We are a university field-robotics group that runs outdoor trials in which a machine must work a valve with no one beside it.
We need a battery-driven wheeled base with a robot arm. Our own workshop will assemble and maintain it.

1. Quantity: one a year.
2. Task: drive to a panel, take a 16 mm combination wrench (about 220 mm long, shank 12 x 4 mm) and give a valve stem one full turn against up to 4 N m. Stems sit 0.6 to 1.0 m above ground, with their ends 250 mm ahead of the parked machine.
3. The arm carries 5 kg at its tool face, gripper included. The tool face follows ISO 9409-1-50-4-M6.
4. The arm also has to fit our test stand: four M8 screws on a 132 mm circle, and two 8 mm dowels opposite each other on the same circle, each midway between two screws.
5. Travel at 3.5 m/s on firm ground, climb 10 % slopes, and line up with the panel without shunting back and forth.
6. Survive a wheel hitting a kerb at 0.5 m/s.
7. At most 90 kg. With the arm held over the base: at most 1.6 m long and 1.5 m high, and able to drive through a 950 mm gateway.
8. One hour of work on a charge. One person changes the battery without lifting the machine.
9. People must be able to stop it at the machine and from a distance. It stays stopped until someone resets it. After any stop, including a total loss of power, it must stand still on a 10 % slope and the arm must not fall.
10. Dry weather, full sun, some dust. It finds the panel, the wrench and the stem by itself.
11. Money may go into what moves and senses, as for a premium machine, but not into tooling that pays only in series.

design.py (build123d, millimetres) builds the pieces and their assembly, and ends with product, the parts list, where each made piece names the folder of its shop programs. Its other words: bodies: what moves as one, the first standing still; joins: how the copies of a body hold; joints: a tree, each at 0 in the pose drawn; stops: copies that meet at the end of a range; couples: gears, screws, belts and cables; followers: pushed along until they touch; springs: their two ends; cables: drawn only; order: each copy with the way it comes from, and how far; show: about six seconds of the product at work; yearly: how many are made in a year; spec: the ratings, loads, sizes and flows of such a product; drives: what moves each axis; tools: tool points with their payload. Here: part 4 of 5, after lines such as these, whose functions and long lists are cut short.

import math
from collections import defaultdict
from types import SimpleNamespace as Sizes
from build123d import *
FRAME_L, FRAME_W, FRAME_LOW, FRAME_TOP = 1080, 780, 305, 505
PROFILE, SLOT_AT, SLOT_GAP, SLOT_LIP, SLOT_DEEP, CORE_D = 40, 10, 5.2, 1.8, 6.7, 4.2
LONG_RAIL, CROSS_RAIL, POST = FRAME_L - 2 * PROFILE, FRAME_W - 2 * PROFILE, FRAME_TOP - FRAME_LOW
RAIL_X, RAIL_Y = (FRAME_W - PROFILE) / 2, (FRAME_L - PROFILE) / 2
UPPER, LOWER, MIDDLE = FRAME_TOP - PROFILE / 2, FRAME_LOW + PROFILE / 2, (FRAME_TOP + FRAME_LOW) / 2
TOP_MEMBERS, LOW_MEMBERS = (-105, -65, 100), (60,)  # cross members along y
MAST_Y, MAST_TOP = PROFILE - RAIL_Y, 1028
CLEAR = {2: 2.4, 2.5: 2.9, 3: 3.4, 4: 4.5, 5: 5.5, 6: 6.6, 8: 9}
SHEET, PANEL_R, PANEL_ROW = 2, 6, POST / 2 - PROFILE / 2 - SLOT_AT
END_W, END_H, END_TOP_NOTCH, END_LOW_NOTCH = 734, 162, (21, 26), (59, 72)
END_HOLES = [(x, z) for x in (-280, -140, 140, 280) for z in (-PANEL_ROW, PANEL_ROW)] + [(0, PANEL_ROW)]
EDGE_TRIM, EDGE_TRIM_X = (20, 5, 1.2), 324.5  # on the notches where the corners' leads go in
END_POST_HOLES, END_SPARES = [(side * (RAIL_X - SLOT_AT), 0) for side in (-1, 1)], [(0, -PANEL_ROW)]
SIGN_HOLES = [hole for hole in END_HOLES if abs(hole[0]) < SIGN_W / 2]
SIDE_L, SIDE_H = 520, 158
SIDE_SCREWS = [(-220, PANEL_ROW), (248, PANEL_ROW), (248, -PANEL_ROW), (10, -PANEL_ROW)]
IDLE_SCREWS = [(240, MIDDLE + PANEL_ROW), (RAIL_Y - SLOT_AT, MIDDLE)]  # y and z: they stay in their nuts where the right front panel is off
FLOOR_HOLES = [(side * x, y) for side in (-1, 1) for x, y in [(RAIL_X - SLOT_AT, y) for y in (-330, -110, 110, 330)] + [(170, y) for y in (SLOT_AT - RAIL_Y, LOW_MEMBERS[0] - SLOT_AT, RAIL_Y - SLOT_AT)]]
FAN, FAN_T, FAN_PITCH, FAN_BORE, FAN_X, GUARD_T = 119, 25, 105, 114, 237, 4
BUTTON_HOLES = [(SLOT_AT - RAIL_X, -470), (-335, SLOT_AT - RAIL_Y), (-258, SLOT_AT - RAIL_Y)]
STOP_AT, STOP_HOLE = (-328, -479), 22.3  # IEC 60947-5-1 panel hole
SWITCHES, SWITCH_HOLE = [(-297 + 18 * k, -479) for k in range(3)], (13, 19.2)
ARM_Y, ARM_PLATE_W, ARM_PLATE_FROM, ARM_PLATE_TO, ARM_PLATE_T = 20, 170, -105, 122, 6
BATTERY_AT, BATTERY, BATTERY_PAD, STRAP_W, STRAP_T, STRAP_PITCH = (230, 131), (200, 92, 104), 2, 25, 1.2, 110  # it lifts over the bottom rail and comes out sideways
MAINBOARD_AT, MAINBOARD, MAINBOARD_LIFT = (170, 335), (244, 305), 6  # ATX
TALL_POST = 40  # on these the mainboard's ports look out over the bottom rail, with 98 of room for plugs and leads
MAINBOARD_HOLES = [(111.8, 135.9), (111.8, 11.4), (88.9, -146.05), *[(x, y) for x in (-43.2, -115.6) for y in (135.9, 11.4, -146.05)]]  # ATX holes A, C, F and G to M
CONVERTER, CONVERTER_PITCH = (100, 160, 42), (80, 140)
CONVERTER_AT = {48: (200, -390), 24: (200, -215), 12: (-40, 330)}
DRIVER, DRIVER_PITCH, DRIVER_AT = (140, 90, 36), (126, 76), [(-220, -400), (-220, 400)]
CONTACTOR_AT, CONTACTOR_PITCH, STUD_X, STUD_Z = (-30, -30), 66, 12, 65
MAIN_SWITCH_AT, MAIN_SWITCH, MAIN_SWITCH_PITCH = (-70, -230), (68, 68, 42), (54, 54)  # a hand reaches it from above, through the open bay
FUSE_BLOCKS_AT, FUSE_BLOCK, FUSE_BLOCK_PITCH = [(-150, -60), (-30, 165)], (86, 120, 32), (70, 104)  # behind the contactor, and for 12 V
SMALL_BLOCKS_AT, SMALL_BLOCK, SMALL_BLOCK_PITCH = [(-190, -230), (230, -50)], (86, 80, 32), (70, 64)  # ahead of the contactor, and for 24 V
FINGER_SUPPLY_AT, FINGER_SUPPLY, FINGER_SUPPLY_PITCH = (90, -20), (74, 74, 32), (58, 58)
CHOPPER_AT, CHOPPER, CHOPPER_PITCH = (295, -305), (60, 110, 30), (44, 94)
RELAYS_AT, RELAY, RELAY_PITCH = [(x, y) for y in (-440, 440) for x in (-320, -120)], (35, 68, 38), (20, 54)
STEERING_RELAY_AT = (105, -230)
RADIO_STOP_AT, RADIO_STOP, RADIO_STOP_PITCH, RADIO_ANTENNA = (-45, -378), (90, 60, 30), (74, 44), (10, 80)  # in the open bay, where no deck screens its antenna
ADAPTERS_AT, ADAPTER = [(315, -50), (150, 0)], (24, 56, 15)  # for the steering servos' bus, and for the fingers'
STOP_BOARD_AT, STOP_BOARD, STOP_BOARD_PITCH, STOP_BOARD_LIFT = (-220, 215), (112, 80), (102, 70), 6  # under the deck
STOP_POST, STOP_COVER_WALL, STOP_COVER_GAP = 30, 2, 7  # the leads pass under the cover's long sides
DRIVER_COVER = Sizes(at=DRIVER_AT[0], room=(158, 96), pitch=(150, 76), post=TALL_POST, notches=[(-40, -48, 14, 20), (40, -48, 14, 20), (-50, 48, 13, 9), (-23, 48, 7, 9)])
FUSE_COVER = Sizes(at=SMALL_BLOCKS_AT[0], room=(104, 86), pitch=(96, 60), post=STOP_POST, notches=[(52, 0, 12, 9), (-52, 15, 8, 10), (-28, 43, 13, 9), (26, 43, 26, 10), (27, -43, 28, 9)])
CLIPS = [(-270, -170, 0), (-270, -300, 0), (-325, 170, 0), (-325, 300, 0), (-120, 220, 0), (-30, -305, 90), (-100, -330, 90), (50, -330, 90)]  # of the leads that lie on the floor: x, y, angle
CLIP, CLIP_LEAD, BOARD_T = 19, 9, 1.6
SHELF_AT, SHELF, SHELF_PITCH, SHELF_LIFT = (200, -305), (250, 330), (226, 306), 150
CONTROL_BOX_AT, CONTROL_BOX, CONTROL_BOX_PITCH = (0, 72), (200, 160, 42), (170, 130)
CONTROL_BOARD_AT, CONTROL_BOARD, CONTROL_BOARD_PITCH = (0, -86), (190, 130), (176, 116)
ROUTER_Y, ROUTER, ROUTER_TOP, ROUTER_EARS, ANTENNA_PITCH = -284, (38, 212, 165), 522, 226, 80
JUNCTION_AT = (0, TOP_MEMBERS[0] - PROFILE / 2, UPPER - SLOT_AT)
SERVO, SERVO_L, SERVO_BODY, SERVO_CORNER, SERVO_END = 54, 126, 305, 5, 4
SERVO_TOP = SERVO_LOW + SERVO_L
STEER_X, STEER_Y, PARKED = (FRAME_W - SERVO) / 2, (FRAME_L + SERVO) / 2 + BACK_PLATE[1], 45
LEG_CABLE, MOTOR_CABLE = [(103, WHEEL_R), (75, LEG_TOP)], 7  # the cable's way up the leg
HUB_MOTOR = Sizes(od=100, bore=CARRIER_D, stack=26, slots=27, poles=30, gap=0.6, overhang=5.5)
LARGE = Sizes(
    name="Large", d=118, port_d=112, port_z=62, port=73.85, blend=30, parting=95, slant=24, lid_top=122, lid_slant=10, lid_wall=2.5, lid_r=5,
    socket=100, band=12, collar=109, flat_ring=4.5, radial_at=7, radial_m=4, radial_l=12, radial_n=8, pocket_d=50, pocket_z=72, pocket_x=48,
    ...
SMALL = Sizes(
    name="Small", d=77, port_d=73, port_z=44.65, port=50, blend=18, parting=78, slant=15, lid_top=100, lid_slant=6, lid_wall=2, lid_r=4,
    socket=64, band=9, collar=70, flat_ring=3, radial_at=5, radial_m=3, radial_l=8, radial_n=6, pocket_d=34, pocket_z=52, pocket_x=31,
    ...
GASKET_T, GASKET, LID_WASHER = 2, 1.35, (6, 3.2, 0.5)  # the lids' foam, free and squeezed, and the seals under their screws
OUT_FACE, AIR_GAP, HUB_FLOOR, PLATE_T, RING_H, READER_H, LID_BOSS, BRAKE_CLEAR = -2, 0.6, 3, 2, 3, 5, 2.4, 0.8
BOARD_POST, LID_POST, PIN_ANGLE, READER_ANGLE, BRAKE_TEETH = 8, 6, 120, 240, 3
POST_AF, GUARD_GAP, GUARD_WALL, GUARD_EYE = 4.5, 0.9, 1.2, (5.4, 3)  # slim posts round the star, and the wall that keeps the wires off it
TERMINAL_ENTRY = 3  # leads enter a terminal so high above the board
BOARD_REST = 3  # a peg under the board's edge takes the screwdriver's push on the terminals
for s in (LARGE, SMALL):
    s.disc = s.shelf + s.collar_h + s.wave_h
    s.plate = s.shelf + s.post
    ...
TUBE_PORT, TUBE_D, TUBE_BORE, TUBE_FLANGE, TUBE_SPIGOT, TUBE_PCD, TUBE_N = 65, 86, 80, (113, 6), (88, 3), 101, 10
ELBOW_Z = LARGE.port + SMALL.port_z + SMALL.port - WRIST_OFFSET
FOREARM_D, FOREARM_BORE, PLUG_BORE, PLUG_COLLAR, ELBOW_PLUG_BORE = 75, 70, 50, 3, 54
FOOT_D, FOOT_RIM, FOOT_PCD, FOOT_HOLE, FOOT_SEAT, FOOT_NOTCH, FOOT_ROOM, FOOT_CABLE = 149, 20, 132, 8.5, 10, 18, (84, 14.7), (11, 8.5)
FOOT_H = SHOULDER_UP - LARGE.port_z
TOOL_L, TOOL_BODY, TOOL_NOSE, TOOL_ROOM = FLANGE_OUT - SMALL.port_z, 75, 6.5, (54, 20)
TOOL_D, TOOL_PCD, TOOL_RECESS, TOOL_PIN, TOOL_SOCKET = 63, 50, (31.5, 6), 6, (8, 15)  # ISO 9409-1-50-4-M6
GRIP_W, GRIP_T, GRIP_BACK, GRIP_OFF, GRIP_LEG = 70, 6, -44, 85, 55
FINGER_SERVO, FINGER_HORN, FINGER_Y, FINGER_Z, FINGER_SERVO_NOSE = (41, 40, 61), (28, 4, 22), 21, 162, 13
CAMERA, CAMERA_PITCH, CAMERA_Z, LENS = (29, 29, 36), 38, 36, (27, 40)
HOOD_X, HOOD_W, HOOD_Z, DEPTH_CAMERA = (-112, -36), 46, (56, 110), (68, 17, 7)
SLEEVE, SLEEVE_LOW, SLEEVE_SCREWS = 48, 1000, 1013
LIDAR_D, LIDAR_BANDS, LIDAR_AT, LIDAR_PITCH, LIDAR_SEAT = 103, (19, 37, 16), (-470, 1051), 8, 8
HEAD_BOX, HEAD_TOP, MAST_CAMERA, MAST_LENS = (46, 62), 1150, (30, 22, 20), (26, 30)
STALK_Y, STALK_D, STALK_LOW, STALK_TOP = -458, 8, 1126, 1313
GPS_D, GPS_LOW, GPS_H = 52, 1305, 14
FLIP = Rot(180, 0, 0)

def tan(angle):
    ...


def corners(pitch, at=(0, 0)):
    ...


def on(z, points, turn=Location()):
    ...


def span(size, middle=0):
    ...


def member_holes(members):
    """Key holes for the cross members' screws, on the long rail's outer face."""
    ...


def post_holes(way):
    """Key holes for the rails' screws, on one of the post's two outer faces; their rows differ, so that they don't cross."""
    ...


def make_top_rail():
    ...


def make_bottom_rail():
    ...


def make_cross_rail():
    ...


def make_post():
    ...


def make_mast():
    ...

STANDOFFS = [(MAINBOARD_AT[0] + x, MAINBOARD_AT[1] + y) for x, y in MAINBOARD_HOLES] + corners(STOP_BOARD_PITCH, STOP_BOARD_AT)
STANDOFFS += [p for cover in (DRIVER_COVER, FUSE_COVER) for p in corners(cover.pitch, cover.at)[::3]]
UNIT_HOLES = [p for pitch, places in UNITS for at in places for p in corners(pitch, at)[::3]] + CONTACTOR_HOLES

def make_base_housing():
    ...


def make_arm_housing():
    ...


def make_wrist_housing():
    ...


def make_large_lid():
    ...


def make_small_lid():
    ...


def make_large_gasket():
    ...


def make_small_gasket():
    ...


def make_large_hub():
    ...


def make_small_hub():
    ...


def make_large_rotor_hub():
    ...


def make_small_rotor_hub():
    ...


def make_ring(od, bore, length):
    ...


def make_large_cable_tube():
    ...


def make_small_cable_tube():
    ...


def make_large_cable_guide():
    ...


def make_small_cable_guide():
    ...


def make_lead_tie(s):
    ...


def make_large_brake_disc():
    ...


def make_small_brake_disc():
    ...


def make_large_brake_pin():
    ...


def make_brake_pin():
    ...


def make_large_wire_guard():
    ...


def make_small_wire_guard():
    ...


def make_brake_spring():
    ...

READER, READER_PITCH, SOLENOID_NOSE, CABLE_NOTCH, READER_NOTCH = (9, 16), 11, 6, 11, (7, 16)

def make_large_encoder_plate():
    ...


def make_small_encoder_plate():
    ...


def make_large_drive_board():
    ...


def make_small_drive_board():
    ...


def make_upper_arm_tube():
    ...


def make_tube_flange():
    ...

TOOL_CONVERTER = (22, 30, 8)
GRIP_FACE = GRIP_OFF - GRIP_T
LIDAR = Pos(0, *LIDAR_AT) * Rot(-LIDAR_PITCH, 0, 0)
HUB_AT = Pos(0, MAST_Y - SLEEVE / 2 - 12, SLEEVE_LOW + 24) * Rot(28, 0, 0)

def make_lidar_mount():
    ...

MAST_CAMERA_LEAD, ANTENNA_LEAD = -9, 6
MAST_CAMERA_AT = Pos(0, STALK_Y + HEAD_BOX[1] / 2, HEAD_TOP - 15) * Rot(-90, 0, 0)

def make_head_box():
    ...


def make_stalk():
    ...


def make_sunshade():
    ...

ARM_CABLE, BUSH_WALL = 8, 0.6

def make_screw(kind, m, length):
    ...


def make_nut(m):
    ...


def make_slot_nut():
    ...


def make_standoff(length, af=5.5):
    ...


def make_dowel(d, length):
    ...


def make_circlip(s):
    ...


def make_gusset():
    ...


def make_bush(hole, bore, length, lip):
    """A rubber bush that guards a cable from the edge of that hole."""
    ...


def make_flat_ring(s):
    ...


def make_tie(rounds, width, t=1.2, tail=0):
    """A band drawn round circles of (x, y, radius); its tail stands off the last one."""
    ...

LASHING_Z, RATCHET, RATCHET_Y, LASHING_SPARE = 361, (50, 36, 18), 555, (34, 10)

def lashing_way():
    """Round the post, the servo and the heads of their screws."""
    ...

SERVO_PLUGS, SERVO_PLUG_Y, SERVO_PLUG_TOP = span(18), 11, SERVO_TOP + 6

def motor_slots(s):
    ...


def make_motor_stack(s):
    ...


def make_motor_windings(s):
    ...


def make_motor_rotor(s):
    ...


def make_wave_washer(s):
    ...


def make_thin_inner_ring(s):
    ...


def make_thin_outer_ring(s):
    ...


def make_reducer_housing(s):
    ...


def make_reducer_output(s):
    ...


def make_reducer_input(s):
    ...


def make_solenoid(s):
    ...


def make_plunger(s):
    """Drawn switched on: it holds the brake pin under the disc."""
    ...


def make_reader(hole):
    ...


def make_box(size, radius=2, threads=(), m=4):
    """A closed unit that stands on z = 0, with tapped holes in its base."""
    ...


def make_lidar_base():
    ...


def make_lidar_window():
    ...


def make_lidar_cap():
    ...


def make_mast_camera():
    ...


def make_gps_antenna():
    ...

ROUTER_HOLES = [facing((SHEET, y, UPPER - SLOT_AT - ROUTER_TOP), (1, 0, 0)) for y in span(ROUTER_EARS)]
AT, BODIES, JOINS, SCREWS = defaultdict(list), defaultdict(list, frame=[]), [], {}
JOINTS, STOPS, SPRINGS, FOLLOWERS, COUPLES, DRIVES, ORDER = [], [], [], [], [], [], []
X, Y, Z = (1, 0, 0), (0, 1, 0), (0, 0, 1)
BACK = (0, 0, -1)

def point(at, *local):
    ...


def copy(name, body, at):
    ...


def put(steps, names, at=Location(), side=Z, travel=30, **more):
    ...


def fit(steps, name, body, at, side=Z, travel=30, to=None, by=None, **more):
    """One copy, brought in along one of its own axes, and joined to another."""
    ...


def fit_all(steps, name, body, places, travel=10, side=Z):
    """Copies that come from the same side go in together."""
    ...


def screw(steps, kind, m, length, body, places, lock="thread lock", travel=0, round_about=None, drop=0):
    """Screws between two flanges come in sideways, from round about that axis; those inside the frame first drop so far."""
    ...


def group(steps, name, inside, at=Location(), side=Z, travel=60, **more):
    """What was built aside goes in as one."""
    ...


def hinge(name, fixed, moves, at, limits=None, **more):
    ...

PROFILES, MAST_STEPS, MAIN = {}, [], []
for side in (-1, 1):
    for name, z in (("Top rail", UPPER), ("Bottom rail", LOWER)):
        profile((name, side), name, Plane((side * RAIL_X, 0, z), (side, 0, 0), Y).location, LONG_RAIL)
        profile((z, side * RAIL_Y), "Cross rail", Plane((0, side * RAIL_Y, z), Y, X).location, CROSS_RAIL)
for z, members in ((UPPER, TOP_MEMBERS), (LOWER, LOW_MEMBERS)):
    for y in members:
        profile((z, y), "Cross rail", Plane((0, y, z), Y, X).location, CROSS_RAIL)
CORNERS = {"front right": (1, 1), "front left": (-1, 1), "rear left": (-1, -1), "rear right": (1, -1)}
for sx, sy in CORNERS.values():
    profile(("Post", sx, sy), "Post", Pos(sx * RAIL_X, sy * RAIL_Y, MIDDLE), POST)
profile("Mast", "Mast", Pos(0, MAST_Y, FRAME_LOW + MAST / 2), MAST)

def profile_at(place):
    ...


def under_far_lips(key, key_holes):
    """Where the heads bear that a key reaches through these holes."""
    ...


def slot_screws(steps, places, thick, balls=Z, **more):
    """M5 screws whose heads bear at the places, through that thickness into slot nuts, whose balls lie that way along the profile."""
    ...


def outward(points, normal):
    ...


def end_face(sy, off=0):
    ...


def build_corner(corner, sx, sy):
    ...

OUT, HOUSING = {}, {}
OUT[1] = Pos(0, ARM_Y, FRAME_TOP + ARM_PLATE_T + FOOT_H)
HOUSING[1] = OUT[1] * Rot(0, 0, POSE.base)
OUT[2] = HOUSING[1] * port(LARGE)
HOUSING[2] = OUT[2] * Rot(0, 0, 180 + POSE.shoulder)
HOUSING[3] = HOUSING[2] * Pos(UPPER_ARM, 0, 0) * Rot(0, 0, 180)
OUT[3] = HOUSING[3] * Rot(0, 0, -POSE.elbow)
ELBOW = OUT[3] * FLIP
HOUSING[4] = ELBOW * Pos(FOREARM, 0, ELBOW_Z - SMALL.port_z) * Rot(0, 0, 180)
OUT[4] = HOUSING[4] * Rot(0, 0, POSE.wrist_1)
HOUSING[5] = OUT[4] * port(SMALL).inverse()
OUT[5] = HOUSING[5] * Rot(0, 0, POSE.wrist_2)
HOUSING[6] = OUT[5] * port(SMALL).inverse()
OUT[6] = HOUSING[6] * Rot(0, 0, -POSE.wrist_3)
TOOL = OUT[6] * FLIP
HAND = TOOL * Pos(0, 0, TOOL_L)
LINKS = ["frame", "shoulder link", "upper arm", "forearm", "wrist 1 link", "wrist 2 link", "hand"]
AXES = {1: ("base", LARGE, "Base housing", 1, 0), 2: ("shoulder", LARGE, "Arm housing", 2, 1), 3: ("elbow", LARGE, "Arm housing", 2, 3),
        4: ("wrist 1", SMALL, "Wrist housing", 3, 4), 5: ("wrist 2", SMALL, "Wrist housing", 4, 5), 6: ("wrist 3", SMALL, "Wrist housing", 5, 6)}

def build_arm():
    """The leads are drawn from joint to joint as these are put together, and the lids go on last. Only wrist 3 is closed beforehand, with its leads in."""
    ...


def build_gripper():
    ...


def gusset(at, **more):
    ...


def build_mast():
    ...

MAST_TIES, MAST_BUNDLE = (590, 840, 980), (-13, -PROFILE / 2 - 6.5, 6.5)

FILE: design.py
def build_floor():
    steps, top = [], Pos(0, 0, FRAME_LOW)
    floor = fit(steps, "Floor", "frame", Pos(0, 0, FRAME_LOW - SHEET))
    JOINS.extend([name, floor, "press"] for name in fit_all(steps, "Clinch standoff", "frame", on(FRAME_LOW - SHEET, STANDOFFS), 12, BACK))
    for volts, at in CONVERTER_AT.items():
        fit(steps, f"Converter {volts} V", "frame", top * Pos(*at), Z, 10)
    fit_all(steps, "Wheel driver", "frame", [top * Pos(*at) * Rot(0, 0, 180 * (at[1] < 0)) for at in DRIVER_AT])
    fit_all(steps, "Fuse block", "frame", on(FRAME_LOW, FUSE_BLOCKS_AT))
    fit_all(steps, "Small fuse block", "frame", on(FRAME_LOW, SMALL_BLOCKS_AT))
    fit_all(steps, "Wheel brake relay", "frame", on(FRAME_LOW, RELAYS_AT))
    fit(steps, "Steering relay", "frame", top * Pos(*STEERING_RELAY_AT), Z, 10)
    fit(steps, "Radio stop receiver", "frame", top * Pos(*RADIO_STOP_AT), Z, 10)
    fit(steps, "Finger converter", "frame", top * Pos(*FINGER_SUPPLY_AT), Z, 10)
    fit(steps, "Brake chopper", "frame", top * Pos(*CHOPPER_AT), Z, 10)
    put(steps, [copy(name, "frame", top * Pos(*CONTACTOR_AT)) for name in ("Contactor", "Contactor cover")], travel=10)
    switch = [copy(name, body, top * Pos(*MAIN_SWITCH_AT)) for name, body in (("Main switch", "frame"), ("Main switch knob", "main switch knob"))]
    put(steps, switch, travel=10)
    hinge("main switch", "frame", "main switch knob", top * Pos(*MAIN_SWITCH_AT), holds_by=switch)
    JOINS.extend([name, floor, "glue"] for name in fit_all(steps, "Servo bus adapter", "frame", on(FRAME_LOW, ADAPTERS_AT)))
    screw(steps, "Button", 4, 8, "frame", on(FRAME_LOW - SHEET, UNIT_HOLES, FLIP))
    for name, c in (("Driver cover", DRIVER_COVER), ("Fuse block cover", FUSE_COVER)):
        at, holes_at = top * Pos(*c.at, MAINBOARD_LIFT), corners(c.pitch)[::3]
        fit_all(steps, f"Standoff M3x{c.post}", "frame", [at * p for p in on(0, holes_at)])
        fit(steps, name, "frame", at, Z, 50)
        screw(steps, "Button", 3, 6, "frame", [at * p for p in on(c.post + STOP_COVER_WALL, holes_at)], lock=None)
    board = top * Pos(*MAINBOARD_AT, MAINBOARD_LIFT + TALL_POST)
    fit_all(steps, f"Standoff M3x{TALL_POST}", "frame", [board * p for p in on(-TALL_POST, MAINBOARD_HOLES)])
    put(steps, [copy("Mainboard", "frame", board), copy("Processor cooler", "frame", board * Pos(20, -70, BOARD_T))], travel=10)
    screw(steps, "Button", 3, 6, "frame", [board * p for p in on(BOARD_T, MAINBOARD_HOLES)])
    board, holes_at = top * Pos(*STOP_BOARD_AT, STOP_BOARD_LIFT), corners(STOP_BOARD_PITCH)
    fit(steps, "Stop board", "frame", board, Z, 10)
    fit_all(steps, f"Standoff M3x{STOP_POST}", "frame", [board * p for p in on(BOARD_T, holes_at)])
    fit(steps, "Stop board cover", "frame", board * Pos(0, 0, BOARD_T), Z, 40)
    screw(steps, "Button", 3, 6, "frame", [board * p for p in on(BOARD_T + STOP_POST + STOP_COVER_WALL, holes_at)], lock=None)
    JOINS.extend([name, floor, "glue"] for name in fit_all(steps, "Cable clip", "frame", [top * Pos(x, y) * Rot(0, 0, angle) for x, y, angle in CLIPS]))
    fit(steps, "Battery pad", "frame", top * Pos(*BATTERY_AT), Z, 10, floor, "glue")
    battery = fit(steps, "Battery", "frame", top * Pos(*BATTERY_AT, BATTERY_PAD), Z, 10)
    for x in span(STRAP_PITCH, BATTERY_AT[0]):
        fit(steps, "Battery strap", "frame", Plane((x, BATTERY_AT[1], FRAME_LOW + (BATTERY[2] + BATTERY_PAD - SHEET) / 2), Y, X).location, to=battery, by="tie", in_place="tied")
    legs = corners(SHELF_PITCH, SHELF_AT)
    fit_all(steps, "Shelf spacer", "frame", on(FRAME_LOW, legs))
    screw(steps, "Button", 5, 10, "frame", on(FRAME_LOW - SHEET, legs, FLIP))
    upper, at = [], top * Pos(*SHELF_AT, SHELF_LIFT)
    shelf = fit(upper, "Shelf", "frame", at)
    lifts = corners(CONTROL_BOARD_PITCH, CONTROL_BOARD_AT)
    JOINS.extend([name, shelf, "press"] for name in fit_all(upper, "Clinch standoff", "frame", [at * p for p in on(0, lifts)], 12, BACK))
    fit(upper, "Arm controller", "frame", at * Pos(*CONTROL_BOX_AT, SHEET), Z, 10)
    screw(upper, "Button", 4, 8, "frame", [at * p for p in on(0, corners(CONTROL_BOX_PITCH, CONTROL_BOX_AT)[::3], FLIP)])
    fit(upper, "Arm safety board", "frame", at * Pos(*CONTROL_BOARD_AT, SHEET + MAINBOARD_LIFT), Z, 10)
    screw(upper, "Button", 3, 6, "frame", [at * p for p in on(SHEET + MAINBOARD_LIFT + BOARD_T, lifts)])
    group(steps, "shelf", upper, travel=10)
    screw(steps, "Button", 5, 10, "frame", on(FRAME_LOW + SHELF_LIFT + SHEET, legs))
    group(MAIN, "floor", steps, side=BACK, travel=205)
    slot_screws(MAIN, on(FRAME_LOW - SHEET, FLOOR_HOLES, FLIP), SHEET)


ROUTER_AT = Pos(PROFILE - FRAME_W / 2, ROUTER_Y, ROUTER_TOP)
JUNCTION = Plane(JUNCTION_AT, X, (0, -1, 0)).location


def build_brackets():
    for side in (-1, 1):
        gusset(Plane((side * CROSS_RAIL / 2, TOP_MEMBERS[0] - PROFILE / 2, UPPER - SLOT_AT), (-side, 0, 0), (0, 0, side)).location, travel=25, drop=60)


def build_fittings():
    put(MAIN, [copy("Router", "frame", ROUTER_AT), *[copy("Router antenna", "frame", ROUTER_AT * Pos(22, k * ANTENNA_PITCH)) for k in (-1, 0, 1)]], side=X, travel=15)
    slot_screws(MAIN, [ROUTER_AT * p for p in ROUTER_HOLES], SHEET, lock="nylon patch")  # liquid lock would crack the ABS
    fit(MAIN, "Junction box", "frame", JUNCTION, Z, 10)
    slot_screws(MAIN, [JUNCTION * Pos(0, 0, SHEET)], SHEET, lock="nylon patch")
    panel, stop = [], Pos(*STOP_AT, FRAME_TOP + SHEET)
    plate = fit(panel, "Button plate", "frame", Pos(0, 0, FRAME_TOP))
    put(panel, [copy("Emergency stop body", "frame", stop), copy("Emergency stop head", "stop button", stop)], travel=20)
    JOINTS.append({"name": "emergency stop", "type": "slide", "on": "frame", "moves": "stop button", "at": point(stop), "axis": list(BACK), "range": [0, 4], "holds_by": ["Emergency stop body-1", "Emergency stop head-1"]})
    STOPS.append({"joint": "emergency stop", "at": 4, "between": ["Emergency stop head-1", "Emergency stop body-1"]})
    fit(panel, "Emergency stop nut", "frame", stop * Pos(0, 0, -SHEET - 6), BACK, 15)
    fit(panel, "Emergency stop contacts", "frame", stop * Pos(0, 0, -47), BACK, 10)
    JOINS.extend([name, plate, "snap"] for name in fit_all(panel, "Green switch", "frame", on(FRAME_TOP + SHEET, SWITCHES), 20))
    group(MAIN, "buttons", panel, travel=55)
    slot_screws(MAIN, on(FRAME_TOP + SHEET, BUTTON_HOLES), SHEET)


def build_end_panels():
    for sy, name in ((-1, "Rear panel"), (1, "Front panel")):
        steps, face = [], end_face(sy)
        panel = fit(steps, name, "frame", face)
        if sy < 0:
            fan, holes_at = face * Pos(FAN_X, 0), corners((FAN_PITCH, FAN_PITCH))
            fit(steps, "Fan", "frame", fan * FLIP, Z, 10)
            fit(steps, "Fan guard", "frame", fan * Pos(0, 0, SHEET), Z, 10)
            fit(steps, "Fan guard", "frame", fan * Pos(0, 0, -FAN_T) * FLIP, Z, 10)
            screw(steps, "Button", 4, 40, "frame", [fan * p for p in on(SHEET + GUARD_T, holes_at)])
            fit_all(steps, "Nut M4", "frame", [fan * p for p in on(-FAN_T - GUARD_T, holes_at, FLIP)])
        for x in span(2 * EDGE_TRIM_X):
            fit(steps, "Edge trim", "frame", face * Pos(x, END_LOW_NOTCH[1] - END_H / 2), (0, -1, 0), 10, panel, "glue")
        group(MAIN, name.lower(), steps, face, Z, 40)
        slot_screws(MAIN, [face * p for p in on(SHEET, [h for h in END_HOLES if h not in SIGN_HOLES] + END_POST_HOLES)], SHEET)
    fit(MAIN, "Sign", "frame", end_face(-1, SHEET), Z, 10)
    slot_screws(MAIN, [end_face(-1, SHEET) * p for p in on(SHEET, SIGN_HOLES)], 2 * SHEET)


def build_side_panels():
    for sx, sy in ((1, -1), (-1, -1), (-1, 1)):  # the right front panel is off
        at = Plane((sx * FRAME_W / 2 - SHEET * (sx < 0), sy * (SIDE_L / 2 + 1), MIDDLE), (0, -sy, 0), X).location
        fit(MAIN, "Side panel", "frame", at, (0, 0, sx), 10)
        slot_screws(MAIN, [at * p for p in (on(SHEET, SIDE_SCREWS) if sx > 0 else on(0, SIDE_SCREWS, FLIP))], SHEET)
    slot_screws(MAIN, outward([(FRAME_W / 2, y, z) for y, z in IDLE_SCREWS], X), 0)


def add_profile(steps, key, side=Z, travel=10):
    """With its slot nuts in, and its screws started; they are tightened through the key holes once it stands."""
    rail = PROFILES[key]
    if not rail.nuts + rail.screws:
        return put(steps, [rail.name], side=side, travel=travel)
    inside = [{"put": [rail.name]}]
    if rail.nuts:
        put(inside, rail.nuts, rail.at, Z, rail.length)
    screw(inside, "Button", 5, 12, "frame", rail.screws)
    group(steps, rail.name.lower() + " fitted", inside, side=side, travel=travel)


def build_frame():
    """Two ladders between two end frames."""
    steps, ladders = [], (("Bottom rail", LOWER, LOW_MEMBERS), ("Top rail", UPPER, TOP_MEMBERS))
    heads = [at for sx, sy in CORNERS.values() for at in under_far_lips(("Post", sx, sy), post_holes((sx, 0, 0)) + post_holes((0, sy, 0)))]
    heads += [at for name, _, members in ladders for sx in (-1, 1) for at in under_far_lips((name, sx), member_holes(members))]
    for at in heads:
        profile_at(at * Pos(0, 0, -PROFILE / 2)).screws.append(at)

    def end_frame(sy):
        end = []
        add_profile(end, ("Post", -1, sy))
        for z in (LOWER, UPPER):
            add_profile(end, (z, sy * RAIL_Y), Z, POST)
        add_profile(end, ("Post", 1, sy), Z, POST)
        group(steps, "rear frame" if sy < 0 else "front frame", end, travel=POST)

    end_frame(-1)
    for name, z, members in ladders:
        ladder = []
        add_profile(ladder, (name, -1))
        for y in members:
            add_profile(ladder, (z, y), Y, LONG_RAIL / 2 + PROFILE - y)
        add_profile(ladder, (name, 1), (0, -1, 0), LONG_RAIL / 2 + PROFILE - members[0])
        group(steps, name.lower() + " ladder", ladder, travel=POST)
    end_frame(1)
    steps += MAST_STEPS
    add_profile(steps, "Mast", Z, POST)
    return steps


build_brackets()
build_mast()
build_arm()
build_gripper()
build_floor()
build_fittings()
build_end_panels()
WHEELS = {corner: build_corner(corner, *sides) for corner, sides in CORNERS.items()}
build_side_panels()
ARM_TIE, ARM_BUNDLE = HOUSING[2] * Pos(205, 0, LARGE.port_z) * Rot(0, 90, 0) * Rot(0, 0, 135), 7.5
FOREARM_TIES = [ELBOW * Pos(x, 0, ELBOW_Z) * Rot(0, 90, 0) * Rot(0, 0, -90) for x in (150, 270)]
fit(MAIN, "Upper arm tie", "upper arm", ARM_TIE, to="Upper arm tube-1", by="tie", in_place="tied")
for place in FOREARM_TIES:
    fit(MAIN, "Forearm tie", "forearm", place, to="Forearm tube-1", by="tie", in_place="tied")
fit(MAIN, "Lashing strap", "frame", Pos(0, 0, LASHING_Z), to="Post-1", by="tie", in_place="tied")
RATCHET_AT = Plane((max(lashing_way())[0] + STRAP_T, RATCHET_Y, LASHING_Z), Y, X).location
SPARE_AT = Pos(STEER_X + 8, STEER_Y + SERVO / 2 + STRAP_T + LASHING_SPARE[0] / 2, LASHING_Z)
put(MAIN, [copy(name, "frame", at) for name, at in (("Lashing ratchet", RATCHET_AT), ("Lashing roll", RATCHET_AT), ("Lashing spare", SPARE_AT))], RATCHET_AT, Z, 50)
FRAME_STEPS = build_frame()
ORDER += FRAME_STEPS + MAIN


def copies(name, piece):
    return [at * piece for at in AT[name]]


def screws(name):
    return copies(name, make_screw(*SCREWS[name]))


# Cables. Each is laid along its corners, (body, point), and rounded there
CABLES = []
RED, BLACK, GREY, WHITE, PHASES = "red plastic", "black rubber", "#c9c7bf plastic", "white plastic", ("yellow plastic", "blue plastic", "green plastic")


def via(body, at, *points):
    return [(body, (at * Pos(*p)).position) for p in points]


def boxed(*points):
    return via("frame", Location(), *points)


def cable(d, finish, route, radius=0):
    points = [p for _, p in route]
    legs = [b - a for a, b in zip(points, points[1:])]
    wanted = [0, *[(radius or 3.3 * d) * tan(a.get_angle(b) / 2) for a, b in zip(legs, legs[1:])], 0]
    room = [leg.length / max(a + b, leg.length) for leg, a, b in zip(legs, wanted, wanted[1:])]
    through = [(route[0][0], points[0], legs[0])]
    for k in range(1, len(legs)):
        reach = wanted[k] * min(room[k - 1], room[k])
        through += [(route[k][0], points[k] + leg.normalized() * side * reach, leg) for side, leg in ((-1, legs[k - 1]), (1, legs[k]))]
    through.append((route[-1][0], points[-1], legs[-1]))
    apart = [step for step, before in zip(through, [None, *through]) if not before or (step[1] - before[1]).length > 0.5]
    CABLES.append({"d": d, "finish": finish, "through": [[body, [round(v, 2) + 0 for v in p], [round(v, 4) + 0 for v in leg.normalized()]] for body, p, leg in apart]})


# Connectors of a drive board, by the radius of their mouths, and the height at which leads enter
PLUG_ENTRY, UPRIGHT_PLUG, READER_LANE, DATA_PAIR, THIN_LEAD, CORE = 1.6, 4.3, 4.5, 1.6, 1.2, 2.9
for s in (LARGE, SMALL):
    s.notch_mouth, s.centre_mouth = s.plate_d / 2 - CABLE_NOTCH - 1.2, s.ring_d / 2 + 1
    s.reader_mouth, s.brake_socket = s.plate_d / 2 - READER_NOTCH[0] - 1.2, s.pin_r - s.solenoid[0] / 2 - 6.5  # the brake's plug goes in from above
# Data pair, return and 48 V: the terminal's pin, counted from its middle, and the lane in a bore
BUS = [(BLACK, -1, -1), (BLACK, 0.5, 0), (RED, 1.5, 1)]


def to_port(k, pin, lane):
    """From the terminal at the notch down to the axis of the side port."""
    _, s, _, link, _ = AXES[k]
    y, z, low, lane = (pin + 2) * s.terminal, s.top + TERMINAL_ENTRY, s.pocket_x + s.wire / 2 + 0.9, lane * (s.wire + 0.3)
    return via(LINKS[link], HOUSING[k], (s.notch_mouth, y, z), (s.riser, y, z), (s.riser, y, s.plate + 3), (low, lane, s.shelf + s.overhang), (low, lane, s.port_z))


def to_centre(k, pin, lane):
    """From the inner terminal into the hollow shaft."""
    _, s, _, link, _ = AXES[k]
    z = s.top + TERMINAL_ENTRY
    return via(LINKS[link], HOUSING[k], (-s.centre_mouth, pin * s.terminal, z), (0, lane * (s.wire + 0.3), z))


def wire_arm():
    low = FOOT_CABLE[1] - FOOT_H
    for finish, pin, lane in BUS:
        large, small = (DATA_PAIR, DATA_PAIR) if pin < 0 else (LARGE.wire, SMALL.wire)
        wide, narrow = lane * (LARGE.wire + 0.3), lane * (SMALL.wire + 0.3)
        cable(large, finish, via("frame", OUT[1], (wide, -FOOT_ROOM[0] / 2 - 8, low), (wide, 0, low)) + to_centre(1, pin, lane)[::-1])
        cable(large, finish, to_port(1, pin, lane) + to_centre(2, pin, lane)[::-1])
        cable(large, finish, to_port(2, pin, lane) + to_port(3, pin, lane)[::-1])
        cable(small, finish, to_centre(3, pin, lane) + via(LINKS[3], ELBOW, (0, -wide, ELBOW_Z - 35), (35, -wide, ELBOW_Z)) + to_port(4, pin, lane)[::-1])
        for k in (4, 5):
            cable(small, finish, to_centre(k, pin, lane) + to_port(k + 1, pin, lane)[::-1])
        cable(small, finish, to_centre(6, pin, lane) + via("hand", TOOL, (0, narrow, TOOL_ROOM[1] - TOOL_CONVERTER[2])))
    cable(3, BLACK, via("hand", TOOL, (-TOOL_CONVERTER[0] / 2, 0, TOOL_SOCKET[1]), (10 - TOOL_BODY / 2, 0, TOOL_SOCKET[1])))
    for k, (_, s, _, link, _) in AXES.items():
        for pin, finish in enumerate(PHASES):
            y, coil, z = (pin - 3) * s.terminal, s.shelf + s.overhang / 2, s.top + TERMINAL_ENTRY
            x = math.sqrt((motor_slots(s)[2] + 0.6) ** 2 - y * y)
            cable(s.phase, finish, via(LINKS[link], HOUSING[k], (x, y, coil), (s.riser, y, coil), (s.riser, y, z), (s.notch_mouth, y, z)))
        face, out, z = s.ring_d / 2 + AIR_GAP + READER[0], s.plate_d / 2 - 3.5, s.top + PLUG_ENTRY
        for y, level in ((-READER_LANE, s.plate - READER_H / 2), (READER_LANE, s.plate + PLATE_T + READER_H / 2)):
            cable(THIN_LEAD, GREY, via(LINKS[link], HOUSING[k] * Rot(0, 0, READER_ANGLE), (face, y, level), (out, y, level), (out, y, z), (s.reader_mouth, y, z)))
        z = s.top + UPRIGHT_PLUG
        cable(THIN_LEAD, RED, via(LINKS[link], HOUSING[k] * Rot(0, 0, PIN_ANGLE), (s.pin_r - s.solenoid[0] / 2, 0, z + 4.3), (s.brake_socket, 0, z + 4.3), (s.brake_socket, 0, z)))


# Levels in the box: on the floor, over the low member, through the end panels, of the contactor's studs, and over those
LYING, OVER, ENTRY, MAINS, HIGH = FRAME_LOW + CLIP_LEAD, FRAME_LOW + PROFILE + 7, 378.5, FRAME_LOW + STUD_Z, 420
UNIT_TOP, FUSE_TOP, DRIVER_ENTRY, RELAY_TOP, ADAPTER_TOP, RADIO_TOP = [FRAME_LOW + high for high in (CONVERTER[2], FUSE_BLOCK[2] - 12, 21, RELAY[2], ADAPTER[2], RADIO_STOP[2])]
PORTS_X, PORTS_Z, OVER_COOLER = MAINBOARD_AT[0] + MAINBOARD[0] / 2, FRAME_LOW + MAINBOARD_LIFT + TALL_POST + 14, 424
SHELF_TOP, STOP_TOP = FRAME_LOW + SHELF_LIFT + SHEET, FRAME_LOW + STOP_BOARD_LIFT + BOARD_T
BOARD_TOP, BLOCK_TOP, SWITCH_LOW = FRAME_LOW + MAINBOARD_LIFT + TALL_POST + BOARD_T, SHELF_TOP + MAINBOARD_LIFT + 20, FRAME_TOP + SHEET - 14
MAIN_LEAD, POWER_LEAD = 8, CLIP_LEAD  # 16 mm2, and 2 x 6 mm2
RADIO_FEED, RADIO_IN, RADIO_OUT = [(RADIO_STOP_AT[0] + x, RADIO_STOP_AT[1] + y) for x, y in ((30, 10), (-30, 10), (-30, -10))]  # where the radio stop's leads enter it
HALL_LEAD, END_TURNS = 1.8, HUB_MOTOR.stack / 2 + HUB_MOTOR.overhang  # this lead lies on the hub motor's end turns
# Terminals of the stop board: place on the board and number of poles; their mouths look toward the nearer long edge
STOP_TERMINALS = {"button": (-34, -34, 4), "reset": (-13, -34, 3), "arm stop": (8, -34, 4), "contactor": (32, -34, 4),
                  "precharge": (-30, 34, 2), "brakes": (-10, 34, 2), "computer": (10, 34, 2), "supply": (32, 34, 2)}


def stop_terminal(name, height):
    """Out of a terminal of the stop board, and up to that height."""
    x, y, _ = STOP_TERMINALS[name]
    x, out = STOP_BOARD_AT[0] + x, math.copysign(1, y)
    return [(x, STOP_BOARD_AT[1] + y + out * reach, z) for reach, z in ((4.5, STOP_TOP + TERMINAL_ENTRY), (24, STOP_TOP + TERMINAL_ENTRY), (24, height))]


def from_ports(y, z, x):
    """Straight out of a port for the length of a plug, then up, and back over the board."""
    return (PORTS_X, y, PORTS_Z), (PORTS_X + 78, y, PORTS_Z), (PORTS_X + 78, y, z), (x, y, z)


def wire_supply():
    stud_x, stud_y = CONTACTOR_AT
    for finish, route in (
            (RED, [(130, 112, 385), (48, 112, 385), (48, -130, 385), (48, -230, LYING), (-36, -230, LYING)]),  # battery to main switch
            (RED, [(-50, -196, 335), (-50, -160, 335), (stud_x + STUD_X, -110, MAINS), (stud_x + STUD_X, stud_y - 3, MAINS)]),  # on to the contactor
            (RED, [(stud_x - STUD_X - 3, stud_y, MAINS), (-90, stud_y, MAINS), (-120, -10, MAINS), (-120, -10, FUSE_TOP)]),  # and to the block behind it
            (RED, [(-104, -230, LYING), (-147, -230, LYING)]),  # main switch to the block ahead of the contactor
            (BLACK, [(130, 145, 385), (-150, 145, 385), (-150, -10, 385), (-150, -10, FUSE_TOP)]), (BLACK, [(-170, -120, LYING), (-170, -190, LYING)])):  # return
        cable(MAIN_LEAD, finish, boxed(*route))
    for route in ([(-155, -270, LYING), (-155, -305, LYING), (105, -305, LYING), (105, -264, LYING)],  # steering relay
                  [(122.5, -230, LYING), (150, -230, LYING)], [(225, -135, LYING), (225, -90, LYING)],  # 24 V converter, in and out
                  [(-193, -100, LYING), (-270, -100, LYING), (-270, -355, LYING)],  # wheel drivers
                  [(-193, -70, LYING), (-325, -70, LYING), (-325, -20, LYING), (-325, 25, OVER), (-325, 95, OVER), (-325, 140, LYING), (-325, 375, LYING), (-290, 375, LYING)],
                  [(-170, -270, LYING), (-170, -330, LYING), (150, -330, LYING)],  # 48 V converter
                  [(-218, -190, LYING), (-218, -165, LYING), (-218, -120, OVER), (-218, 10, OVER), (-120, 60, OVER), (-120, 105, OVER), (-120, 150, LYING), (-120, 290, LYING), (-90, 290, LYING)],
                  [(-30, 250, LYING), (-30, 225, LYING)]):  # 12 V converter, in and out
        cable(POWER_LEAD, BLACK, boxed(*route))
    cable(5, BLACK, boxed((-107, -85, LYING), (90, -85, LYING), (90, -57, LYING)))  # finger converter, in and out
    cable(4, RED, boxed((112, -5, FRAME_LOW + FINGER_SUPPLY[2]), (112, -5, 400), (112, 10, 426)))

    cable(6, BLACK, boxed((13, 205, LYING), (38, 205, LYING), (38, 260, 380), (65, 300, 380), (65, 300, BOARD_TOP)))
    cable(3, BLACK, boxed(*stop_terminal("supply", 340), (-100, 273, 340), (-100, 200, 340), (-100, 200, LYING), (-73, 200, LYING)))
    cable(3, BLACK, boxed((-66, 115, FUSE_TOP), (-66, 115, 398), (-230, -140, 398), (-338, -140, 400), (-338, -178, 400)))
    cable(3, BLACK, boxed((13, 135, LYING), (28, 135, LYING), (28, 135, OVER), (28, -527, 355), (FAN_X - FAN / 2, -527, 355)))
    cable(3, BLACK, boxed((13, 155, LYING), (36, 155, LYING), (36, 155, OVER), (36, -215, OVER), (36, -215, 478), (100, -215, 478)))
    cable(3, RED, boxed((-48, 215, FUSE_TOP), (-48, 215, 440), (-32, 170, 440)))
    cable(3, RED, boxed((RADIO_FEED[0], 115, FUSE_TOP), (RADIO_FEED[0], 115, 400), (*RADIO_FEED, 400), (*RADIO_FEED, RADIO_TOP)))

    cable(5, RED, boxed((170, -455, UNIT_TOP), (170, -455, 430), (170, -488, 450), (178, -480, 500), (181, -441, 512), (181, -441, BLOCK_TOP)))
    cable(5, RED, boxed((310, -340, FRAME_LOW + CHOPPER[2]), (310, -340, 420), (336, -370, 440), (336, -370, 520), (152, -420, 525), (152, -441, 500), (152, -441, BLOCK_TOP)))
    cable(ARM_CABLE, GREY, boxed((0, -138, UPPER - SLOT_AT - 53), (0, -138, 392), (10, -345, 392), (50, -400, 475), (90, -441, 515), (138, -441, 515), (138, -441, BLOCK_TOP)))
    cable(ARM_CABLE, GREY, boxed((0, -138, UPPER - SLOT_AT - 11), (0, -138, FRAME_TOP + ARM_PLATE_T + FOOT_CABLE[1]), (0, ARM_Y - FOOT_ROOM[0] / 2 - 8, FRAME_TOP + ARM_PLATE_T + FOOT_CABLE[1])))


def wire_stop():
    reset, arm_on, computer = SWITCHES
    cable(4, BLACK, boxed(*stop_terminal("button", 430), (-254, RADIO_IN[1], 430), (*RADIO_IN, 430), (*RADIO_IN, RADIO_TOP)))  # both channels pass the radio stop on their way to the button
    cable(4, BLACK, boxed((*RADIO_OUT, RADIO_TOP), (*RADIO_OUT, 430), (*STOP_AT, 430), (*STOP_AT, FRAME_TOP + SHEET - 47)))
    cable(3, BLACK, boxed(*stop_terminal("reset", 438), (-233, -420, 438), (*reset, 438), (*reset, SWITCH_LOW)))
    cable(2.5, BLACK, boxed((*arm_on, SWITCH_LOW), (*arm_on, 449), (-200, -400, 449), (30, -290, 449), (60, -275, 478), (100, -275, 478)))
    cable(2.5, BLACK, boxed((*computer, SWITCH_LOW), (*computer, 456), (-180, -420, 456), (-180, 195, 456), (76, 195, 456), (76, 195, BOARD_TOP)))
    cable(2.5, BLACK, boxed(*stop_terminal("computer", 384), (-210, 316, 384), (-40, 316, 384), *from_ports(316, OVER_COOLER, 40)[::-1]))
    cable(4, BLACK, boxed(*stop_terminal("contactor", 362), (-188, 120, 362), (CONTACTOR_AT[0], 40, 362), (CONTACTOR_AT[0], 22, 345), (CONTACTOR_AT[0], CONTACTOR_AT[1] + 22, 345)))
    cable(4, "blue plastic", boxed(*stop_terminal("arm stop", 412), (-212, -300, 412), (120, -400, 412), (338, -400, 440), (338, -420, 490), (300, -441, 505), (257, -441, 505), (257, -441, BLOCK_TOP)))
    cable(4, RED, boxed(*stop_terminal("precharge", 366), (-295, 273, 366), (-295, -170, 366), (-260, -215, 350), (-260, -215, 318), (-233, -215, 318)))
    cable(2.5, RED, boxed((-156, -190, 318), (-156, -170, 318), (-150, -140, 345), (-150, -112, 345), (-150, -112, FUSE_TOP)))  # the precharge's way back, to the block behind the contactor
    rear_left, rear_right, front_left, front_right = RELAYS_AT  # the coils hang on one lead, from relay to relay
    cable(3, BLACK, boxed(*stop_terminal("brakes", 356), (-230, 340, 356), (-112, 412, 356), (-112, 412, RELAY_TOP)))
    for (x0, y0), (x1, y1), out in ((front_right, front_left, 1), (rear_left, rear_right, -1)):
        cable(3, BLACK, boxed((x0, y0 + out * 34, 335), (x0, y0 + out * 48, 335), (x1, y1 + out * 48, 335), (x1, y1 + out * 34, 335)))
    cable(3, BLACK, boxed((-333, 406, 335), (-333, 395, 335), (-342, 360, 352), (-342, -130, 352), (-342, -170, 335), (-333, -395, 335), (-333, -406, 335)))
    x, y = STEERING_RELAY_AT  # the same lead goes on to this relay's trigger
    cable(3, BLACK, boxed((rear_right[0] + RELAY[0] / 2, -420, 335), (x, -420, 335), (x, y - RELAY[1] / 2, 335)))


def wire_data():
    (steering_x, steering_y), (fingers_x, fingers_y) = ADAPTERS_AT
    cable(4, "yellow plastic", boxed((230, -313, 485), (230, -400, 505), (219, -441, 505), (219, -441, BLOCK_TOP)))
    cable(3, BLACK, boxed(*from_ports(238, OVER_COOLER, 100), (100, 60, 410), (steering_x, steering_y + 22, 410), (steering_x, steering_y + 22, ADAPTER_TOP)))
    cable(3, BLACK, boxed(*from_ports(231, OVER_COOLER, 90), (90, 50, 405), (fingers_x, fingers_y + 20, 405), (fingers_x, fingers_y + 20, ADAPTER_TOP)))
    cable(3, BLACK, boxed((fingers_x, fingers_y - 20, ADAPTER_TOP), (fingers_x, fingers_y - 20, 432), (117, fingers_y - 5, 432)))
    cable(4, WHITE, boxed(*from_ports(248, OVER_COOLER, 62), (62, -245, HIGH), (62, -245, 478), (100, -245, 478)))
    cable(5, WHITE, boxed(*from_ports(280, 450, -215), (-215, -160, 450), (-215, -235, 470), (-250, -245, 565), (-335, -245, 565), (-335, -245, ROUTER_TOP)), 40)
    cable(3, BLACK, boxed(*from_ports(292, OVER_COOLER, -243), (-243, -330, 404), (-243, -330, FRAME_LOW + 12), (-243, -358, FRAME_LOW + 12)))
    cable(3, BLACK, boxed(*from_ports(304, OVER_COOLER, -240), (-240, 370, OVER_COOLER), (-240, 370, FRAME_LOW + 14)))


def wire_corners():
    # From each corner's notch: to the place on its relay; to the 24 V block, where the bus lead runs on to its adapter
    to_relay = {"rear left": [(-316, -460)], "rear right": [(316, -494), (60, -494), (30, -452), (-120, -452)], "front left": [(-316, 460)], "front right": [(316, 494), (-40, 494), (-120, 460)]}
    to_block = {"rear left": [(-325, -505, ENTRY), (-325, -465, 404), (-280, -345, 385), (125, -300, 366), (135, -120, 366), (198, -80, 366)], "rear right": [(325, -470, ENTRY), (335, -440, ENTRY), (335, -110, ENTRY), (262, -80, ENTRY)],
                "front left": [(-325, 505, ENTRY), (-325, 465, 404), (-290, 345, 390), (60, 345, 390), (72, 30, 394), (198, -20, 385)], "front right": [(325, 505, ENTRY), (325, 465, 392), (78, 465, 392), (84, 60, 394), (262, -20, 394)]}
    (x0, z0), (x1, z1) = LEG_CABLE
    for k, ((corner, w), (relay_x, relay_y)) in enumerate(zip(WHEELS.items(), [RELAYS_AT[n] for n in (3, 2, 0, 1)])):
        def outside(*points):
            return boxed(*[(w.sx * x, w.sy * y, z) for x, y, z in points])

        for lane, finish in zip((-1, 0, 1), PHASES):  # the cores pass the window side by side
            cable(CORE, finish, via(w.leg, w.axis, (34.6, lane * CORE, 16), (lane * CORE, 0, 13 + lane * 3.4), (lane * CORE, 0, 30), (lane * CORE / 2, 0, 40)), 3.05 * CORE)
        cable(HALL_LEAD, GREY, via(w.leg, w.axis, (38.5, 2.5, END_TURNS + 1), (0, -2.8, END_TURNS), (0, -2.8, 30), (0, -2.4, 40)), 3.05 * HALL_LEAD)  # five cores, from the Hall board into the sleeve
        leg = via(w.leg, w.axis, (0, 0, 40)) + via(w.leg, w.steer, (x0, 0, z0), (x1 - 1.5, 0, z1 + 9))
        loop = outside((258, 676, 296), (236, 690, 360), (280, 650, 420), (316, 620, 410), (316, 585, ENTRY))
        route = [(x, y, ENTRY) for x, y in to_relay[corner]]
        cable(MOTOR_CABLE, BLACK, leg + loop + boxed(*route, (*route[-1][:2], RELAY_TOP)), 3.05 * MOTOR_CABLE)
        x, y = DRIVER_AT[0][0] + 40 * w.sx, relay_y - w.sy * 14
        cable(MOTOR_CABLE, BLACK, boxed((relay_x, y, RELAY_TOP), (relay_x, y, 374), (x, w.sy * 474, 374), (x, w.sy * 474, DRIVER_ENTRY), (x, w.sy * 438, DRIVER_ENTRY)))
        power, bus, plug_y = STEER_X + SERVO_PLUGS[0], STEER_X + SERVO_PLUGS[1], STEER_Y - SERVO_PLUG_Y
        route = to_block[corner]
        cable(6, BLACK, outside((power, plug_y, SERVO_PLUG_TOP), (power, plug_y, SERVO_PLUG_TOP + 28), (325, 594, SERVO_PLUG_TOP + 28), (325, 590, ENTRY)) + boxed(*route, (*route[-1][:2], FUSE_TOP)))
        socket = (ADAPTERS_AT[0][0], ADAPTERS_AT[0][1] + 12 - 11 * k)
        beside = [(x + math.copysign(6.5, w.sx), y, z + 6) for x, y, z in route[1:-1]]
        cable(3, BLACK, outside((bus, plug_y, SERVO_PLUG_TOP), (bus, plug_y, SERVO_PLUG_TOP + 14), (352, 590, SERVO_TOP + 16), (331.5, 578, SERVO_TOP + 12), (331.5, 572, ENTRY), (331.5, 505, ENTRY))
              + boxed(*beside, (*socket, beside[-1][2]), (*socket, ADAPTER_TOP)))

def wire_mast():
    x, y = MAST_BUNDLE[0], MAST_Y + MAST_BUNDLE[1]
    cable(12, BLACK, boxed(*from_ports(264, 444, -32), (-32, -484, 440), (-31, -486, 503), (-29, -510, 537), (x, y, 575), (x, y, MAST_TIES[-1] + 5), (x + 3, y - 3, SLEEVE_LOW)))
    for d, x, way_on in ((4, 0, via("frame", LIDAR, (0, -LIDAR_D / 2 - 24, 9), (0, -LIDAR_D / 2, 9))),
                         (3.5, MAST_CAMERA_LEAD, boxed((MAST_CAMERA_LEAD, -550, 1078), (MAST_CAMERA_LEAD, -532, 1138)) + via("frame", MAST_CAMERA_AT, (MAST_CAMERA_LEAD, 0, -72), (MAST_CAMERA_LEAD, 0, -MAST_CAMERA[2]))),
                         (2.5, 9, boxed((9, -550, 1078), (9, -528, HEAD_TOP + 6), (ANTENNA_LEAD, STALK_Y, HEAD_TOP + 6), (ANTENNA_LEAD, STALK_Y, GPS_LOW)))):
        cable(d, BLACK, via("frame", HUB_AT, (x, -6.5, 24)) + way_on)


def wire_gripper():
    """The bundle outside the arm, and its ends in the hand."""
    tied, lying, inlet = TUBE_D / 2 + ARM_BUNDLE, FRAME_TOP + SHEET + ARM_BUNDLE, GRIP_T + ARM_BUNDLE + 0.5
    box = boxed(*from_ports(218, 455, 112), (112, 140, 440), (112, -20, 432), (48, -110, 432), (48, -172, 432), (55, -172, lying), (130, -140, lying), (132, 200, lying), (125, 290, 545))
    upper = via(LINKS[2], ARM_TIE, (tied + 45, 40, -110), (tied, 0, -35), (tied, 0, 30)) + via(LINKS[2], HOUSING[2], (305, 52, 138), (390, 60, 154), (470, 60, 122), (497, 26, 20))
    forearm = via(LINKS[3], ELBOW, (20, -72, 45), (100, -48, ELBOW_Z)) + [p for at, z in zip(FOREARM_TIES, (-15, 15)) for p in via(LINKS[3], at, (FOREARM_D / 2 + ARM_BUNDLE, 0, z))]
    loop = via(LINKS[3], ELBOW, (325, -46, 25), (310, -15, -10), (290, 90, -65), (400, 125, -115)) + via("hand", HAND, (-165, 0, inlet), (0, 0, inlet))
    cable(2 * ARM_BUNDLE - 1, BLACK, box + upper + forearm + loop, 45)
    for y in span(CAMERA_PITCH):
        cable(3, BLACK, via("hand", HAND, (0, 0, inlet + 3), (0, y, inlet + 8), (0, y, CAMERA_Z)))
    hood = HOOD_X[1] - 12
    cable(2, BLACK, via("hand", HAND, (-5, 0, inlet + 3), (-18, 0, 24), (hood, 0, 24), (hood, 15.5, 45), (hood, 15.5, HOOD_Z[0] + 7), (hood, DEPTH_CAMERA[1] / 2, HOOD_Z[0] + 7)))
    back, x = FINGER_Z + FINGER_SERVO_NOSE - FINGER_SERVO[2], GRIP_FACE + 14
    cable(3.5, BLACK, via("hand", HAND, (0, 0, inlet + 3), (55, 0, inlet + 5), (55, -48, 65), (145, -48, 95), (165, -30, 70), (x, -28, 78), (x, -28, back)))
    cable(3, BLACK, via("hand", HAND, (x, -12, back), (x, -12, back - 14), (x, 12, back - 14), (x, 12, back)))


wire_arm()
wire_supply()
wire_stop()
wire_data()
wire_corners()
wire_mast()
wire_gripper()

STRAIGHT = {corner + " steering": w.straight for corner, w in WHEELS.items()}
STOWED = {"base": -30, "shoulder": 22, "elbow": 25, "wrist 1": -45, "wrist 2": -30}
SHOW = [
    {"move": {"left finger": 25, "right finger": 25}, "seconds": 0.3},
    {"move": {"left finger": 0, "right finger": 0}, "seconds": 0.3},
    {"move": {**STRAIGHT, **STOWED}, "seconds": 1},
    {"move": {corner + " wheel": 360 * w.sx for corner, w in WHEELS.items()}, "seconds": 1.2},
    {"move": dict.fromkeys([*STRAIGHT, *STOWED], 0), "seconds": 1.2},
    {"move": {"wrist 3": 360}, "seconds": 2.4},
]


if __name__ == "__main__":
    assembly = Compound(children=[
        *copies("Top rail", make_top_rail()),  # Top rail
        *copies("Cross rail", make_cross_rail()),  # Cross rail
        *copies("Bottom rail", make_bottom_rail()),  # Bottom rail
        *copies("Post", make_post()),  # Post
        *copies("Mast", make_mast()),  # Mast
        *copies("Slot nut", make_slot_nut()),  # Slot nut
        *copies("Corner bracket", make_gusset()),  # Corner bracket
        *copies("Lidar mount", make_lidar_mount()),  # Lidar mount
        *copies("Lidar base", make_lidar_base()),  # Lidar base
        *copies("Lidar window", make_lidar_window()),  # Lidar window
        *copies("Lidar cap", make_lidar_cap()),  # Lidar cap
        *copies("Lidar screw, thread lock", make_screw("Cap", 6.35, 14)),  # Lidar screw, thread lock
        *copies("Mast camera holder", make_head_box()),  # Mast camera holder
        *copies("Mast camera", make_mast_camera()),  # Mast camera
        *copies("Stalk", make_stalk()),  # Stalk
        *copies("Sunshade", make_sunshade()),  # Sunshade
        *copies("Satellite antenna", make_gps_antenna()),  # Satellite antenna
        *copies("Mast junction box", make_box((30, 48, 13), 3)),  # Mast junction box
        *copies("Mast tie", make_tie([*[(x, y, 0.4) for x, y in corners((PROFILE - 1, PROFILE - 1))], MAST_BUNDLE], 3.6)),  # Mast tie
        *copies("Base housing", make_base_housing()),  # Base housing
        *copies("Large motor stator", make_motor_stack(LARGE)),  # Large motor stator
        *copies("Large motor windings", make_motor_windings(LARGE)),  # Large motor windings
        *copies("Large reducer housing", make_reducer_housing(LARGE)),  # Large reducer housing
        *copies("Large reducer output", make_reducer_output(LARGE)),  # Large reducer output
        *copies("Large reducer input shaft", make_reducer_input(LARGE)),  # Large reducer input shaft
        *copies("Large rotor hub", make_large_rotor_hub()),  # Large rotor hub
        *copies("Large motor rotor", make_motor_rotor(LARGE)),  # Large motor rotor
        *copies("Large wave washer", make_wave_washer(LARGE)),  # Large wave washer
        *copies("Large brake disc", make_large_brake_disc()),  # Large brake disc
        *copies("Large circlip", make_circlip(LARGE)),  # Large circlip
        *copies("Large motor encoder ring", make_ring(LARGE.ring_d, LARGE.ring_bore, RING_H)),  # Large motor encoder ring
        *copies("Brake spring", make_brake_spring()),  # Brake spring
        *copies("Large brake pin", make_large_brake_pin()),  # Large brake pin
        *copies("Brake pin", make_brake_pin()),  # Brake pin
        *copies("Standoff M3x20", make_standoff(LARGE.post, POST_AF)),  # Standoff M3x20
        *copies("Large wire guard", make_large_wire_guard()),  # Large wire guard
        *copies("Large encoder plate", make_large_encoder_plate()),  # Large encoder plate
        *copies("Large tube bearing outer ring", make_thin_outer_ring(LARGE)),  # Large tube bearing outer ring
        *copies("Large tube bearing inner ring", make_thin_inner_ring(LARGE)),  # Large tube bearing inner ring
        *copies("Motor encoder reader", make_reader(2)),  # Motor encoder reader
        *copies("Output encoder reader", make_reader(CLEAR[2])),  # Output encoder reader
        *copies("Large brake solenoid", make_solenoid(LARGE)),  # Large brake solenoid
        *copies("Large brake plunger", make_plunger(LARGE)),  # Large brake plunger
        *copies("Solenoid lock nut", make_nut(6)),  # Solenoid lock nut
        *copies("Board rest", make_dowel(BOARD_REST, BOARD_POST)),  # Board rest
        *copies("Standoff M3x8", make_standoff(BOARD_POST)),  # Standoff M3x8
        *copies("Large cable tube", make_large_cable_tube()),  # Large cable tube
        *copies("Large output encoder ring", make_ring(LARGE.ring_d, LARGE.tube[0], RING_H)),  # Large output encoder ring
        *copies("Large drive board", make_large_drive_board()),  # Large drive board
        *copies("Large cable guide", make_large_cable_guide()),  # Large cable guide
        *copies("Large lead tie", make_lead_tie(LARGE)),  # Large lead tie
        *copies("Standoff M3x6", make_standoff(LID_POST)),  # Standoff M3x6
        *copies("Large lid gasket", make_large_gasket()),  # Large lid gasket
        *copies("Large lid", make_large_lid()),  # Large lid
        *copies("Lid sealing washer", make_ring(*LID_WASHER)),  # Lid sealing washer
        *copies("Arm housing", make_arm_housing()),  # Arm housing
        *copies("Large output hub", make_large_hub()),  # Large output hub
        *copies("Large cable bush", make_bush(LARGE.tube[1], LARGE.tube[1] - 2 * BUSH_WALL, 3.5, 1)),  # Large cable bush
        *copies("Wrist housing", make_wrist_housing()),  # Wrist housing
        *copies("Small motor stator", make_motor_stack(SMALL)),  # Small motor stator
        *copies("Small motor windings", make_motor_windings(SMALL)),  # Small motor windings
        *copies("Small reducer housing", make_reducer_housing(SMALL)),  # Small reducer housing
        *copies("Small reducer output", make_reducer_output(SMALL)),  # Small reducer output
        *copies("Small reducer input shaft", make_reducer_input(SMALL)),  # Small reducer input shaft
        *copies("Small output hub", make_small_hub()),  # Small output hub
        *copies("Small cable bush", make_bush(SMALL.tube[1], SMALL.tube[1] - 2 * BUSH_WALL, 3.5, 1)),  # Small cable bush
        *copies("Small rotor hub", make_small_rotor_hub()),  # Small rotor hub
        *copies("Small motor rotor", make_motor_rotor(SMALL)),  # Small motor rotor
        *copies("Small wave washer", make_wave_washer(SMALL)),  # Small wave washer
        *copies("Small brake disc", make_small_brake_disc()),  # Small brake disc
        *copies("Small circlip", make_circlip(SMALL)),  # Small circlip
        *copies("Small motor encoder ring", make_ring(SMALL.ring_d, SMALL.ring_bore, RING_H)),  # Small motor encoder ring
        *copies("Standoff M3x15", make_standoff(SMALL.post, POST_AF)),  # Standoff M3x15
        *copies("Small wire guard", make_small_wire_guard()),  # Small wire guard
        *copies("Small encoder plate", make_small_encoder_plate()),  # Small encoder plate
        *copies("Small tube bearing outer ring", make_thin_outer_ring(SMALL)),  # Small tube bearing outer ring
        *copies("Small tube bearing inner ring", make_thin_inner_ring(SMALL)),  # Small tube bearing inner ring
        *copies("Small brake solenoid", make_solenoid(SMALL)),  # Small brake solenoid
        *copies("Small brake plunger", make_plunger(SMALL)),  # Small brake plunger
        *copies("Small cable tube", make_small_cable_tube()),  # Small cable tube
        *copies("Small output encoder ring", make_ring(SMALL.ring_d, SMALL.tube[0], RING_H)),  # Small output encoder ring
        *copies("Small drive board", make_small_drive_board()),  # Small drive board
        *copies("Small cable guide", make_small_cable_guide()),  # Small cable guide
        *copies("Small lead tie", make_lead_tie(SMALL)),  # Small lead tie
        *copies("Small lid gasket", make_small_gasket()),  # Small lid gasket
        *copies("Small lid", make_small_lid()),  # Small lid
        *copies("Large wear ring", make_ring(LARGE.port_d, LARGE.collar, LARGE.band - LARGE.flat_ring)),  # Large wear ring
        *copies("Large flat ring", make_flat_ring(LARGE)),  # Large flat ring
        *copies("Upper arm tube", make_upper_arm_tube()),  # Upper arm tube
        *copies("Tube flange", make_tube_flange()),  # Tube flange
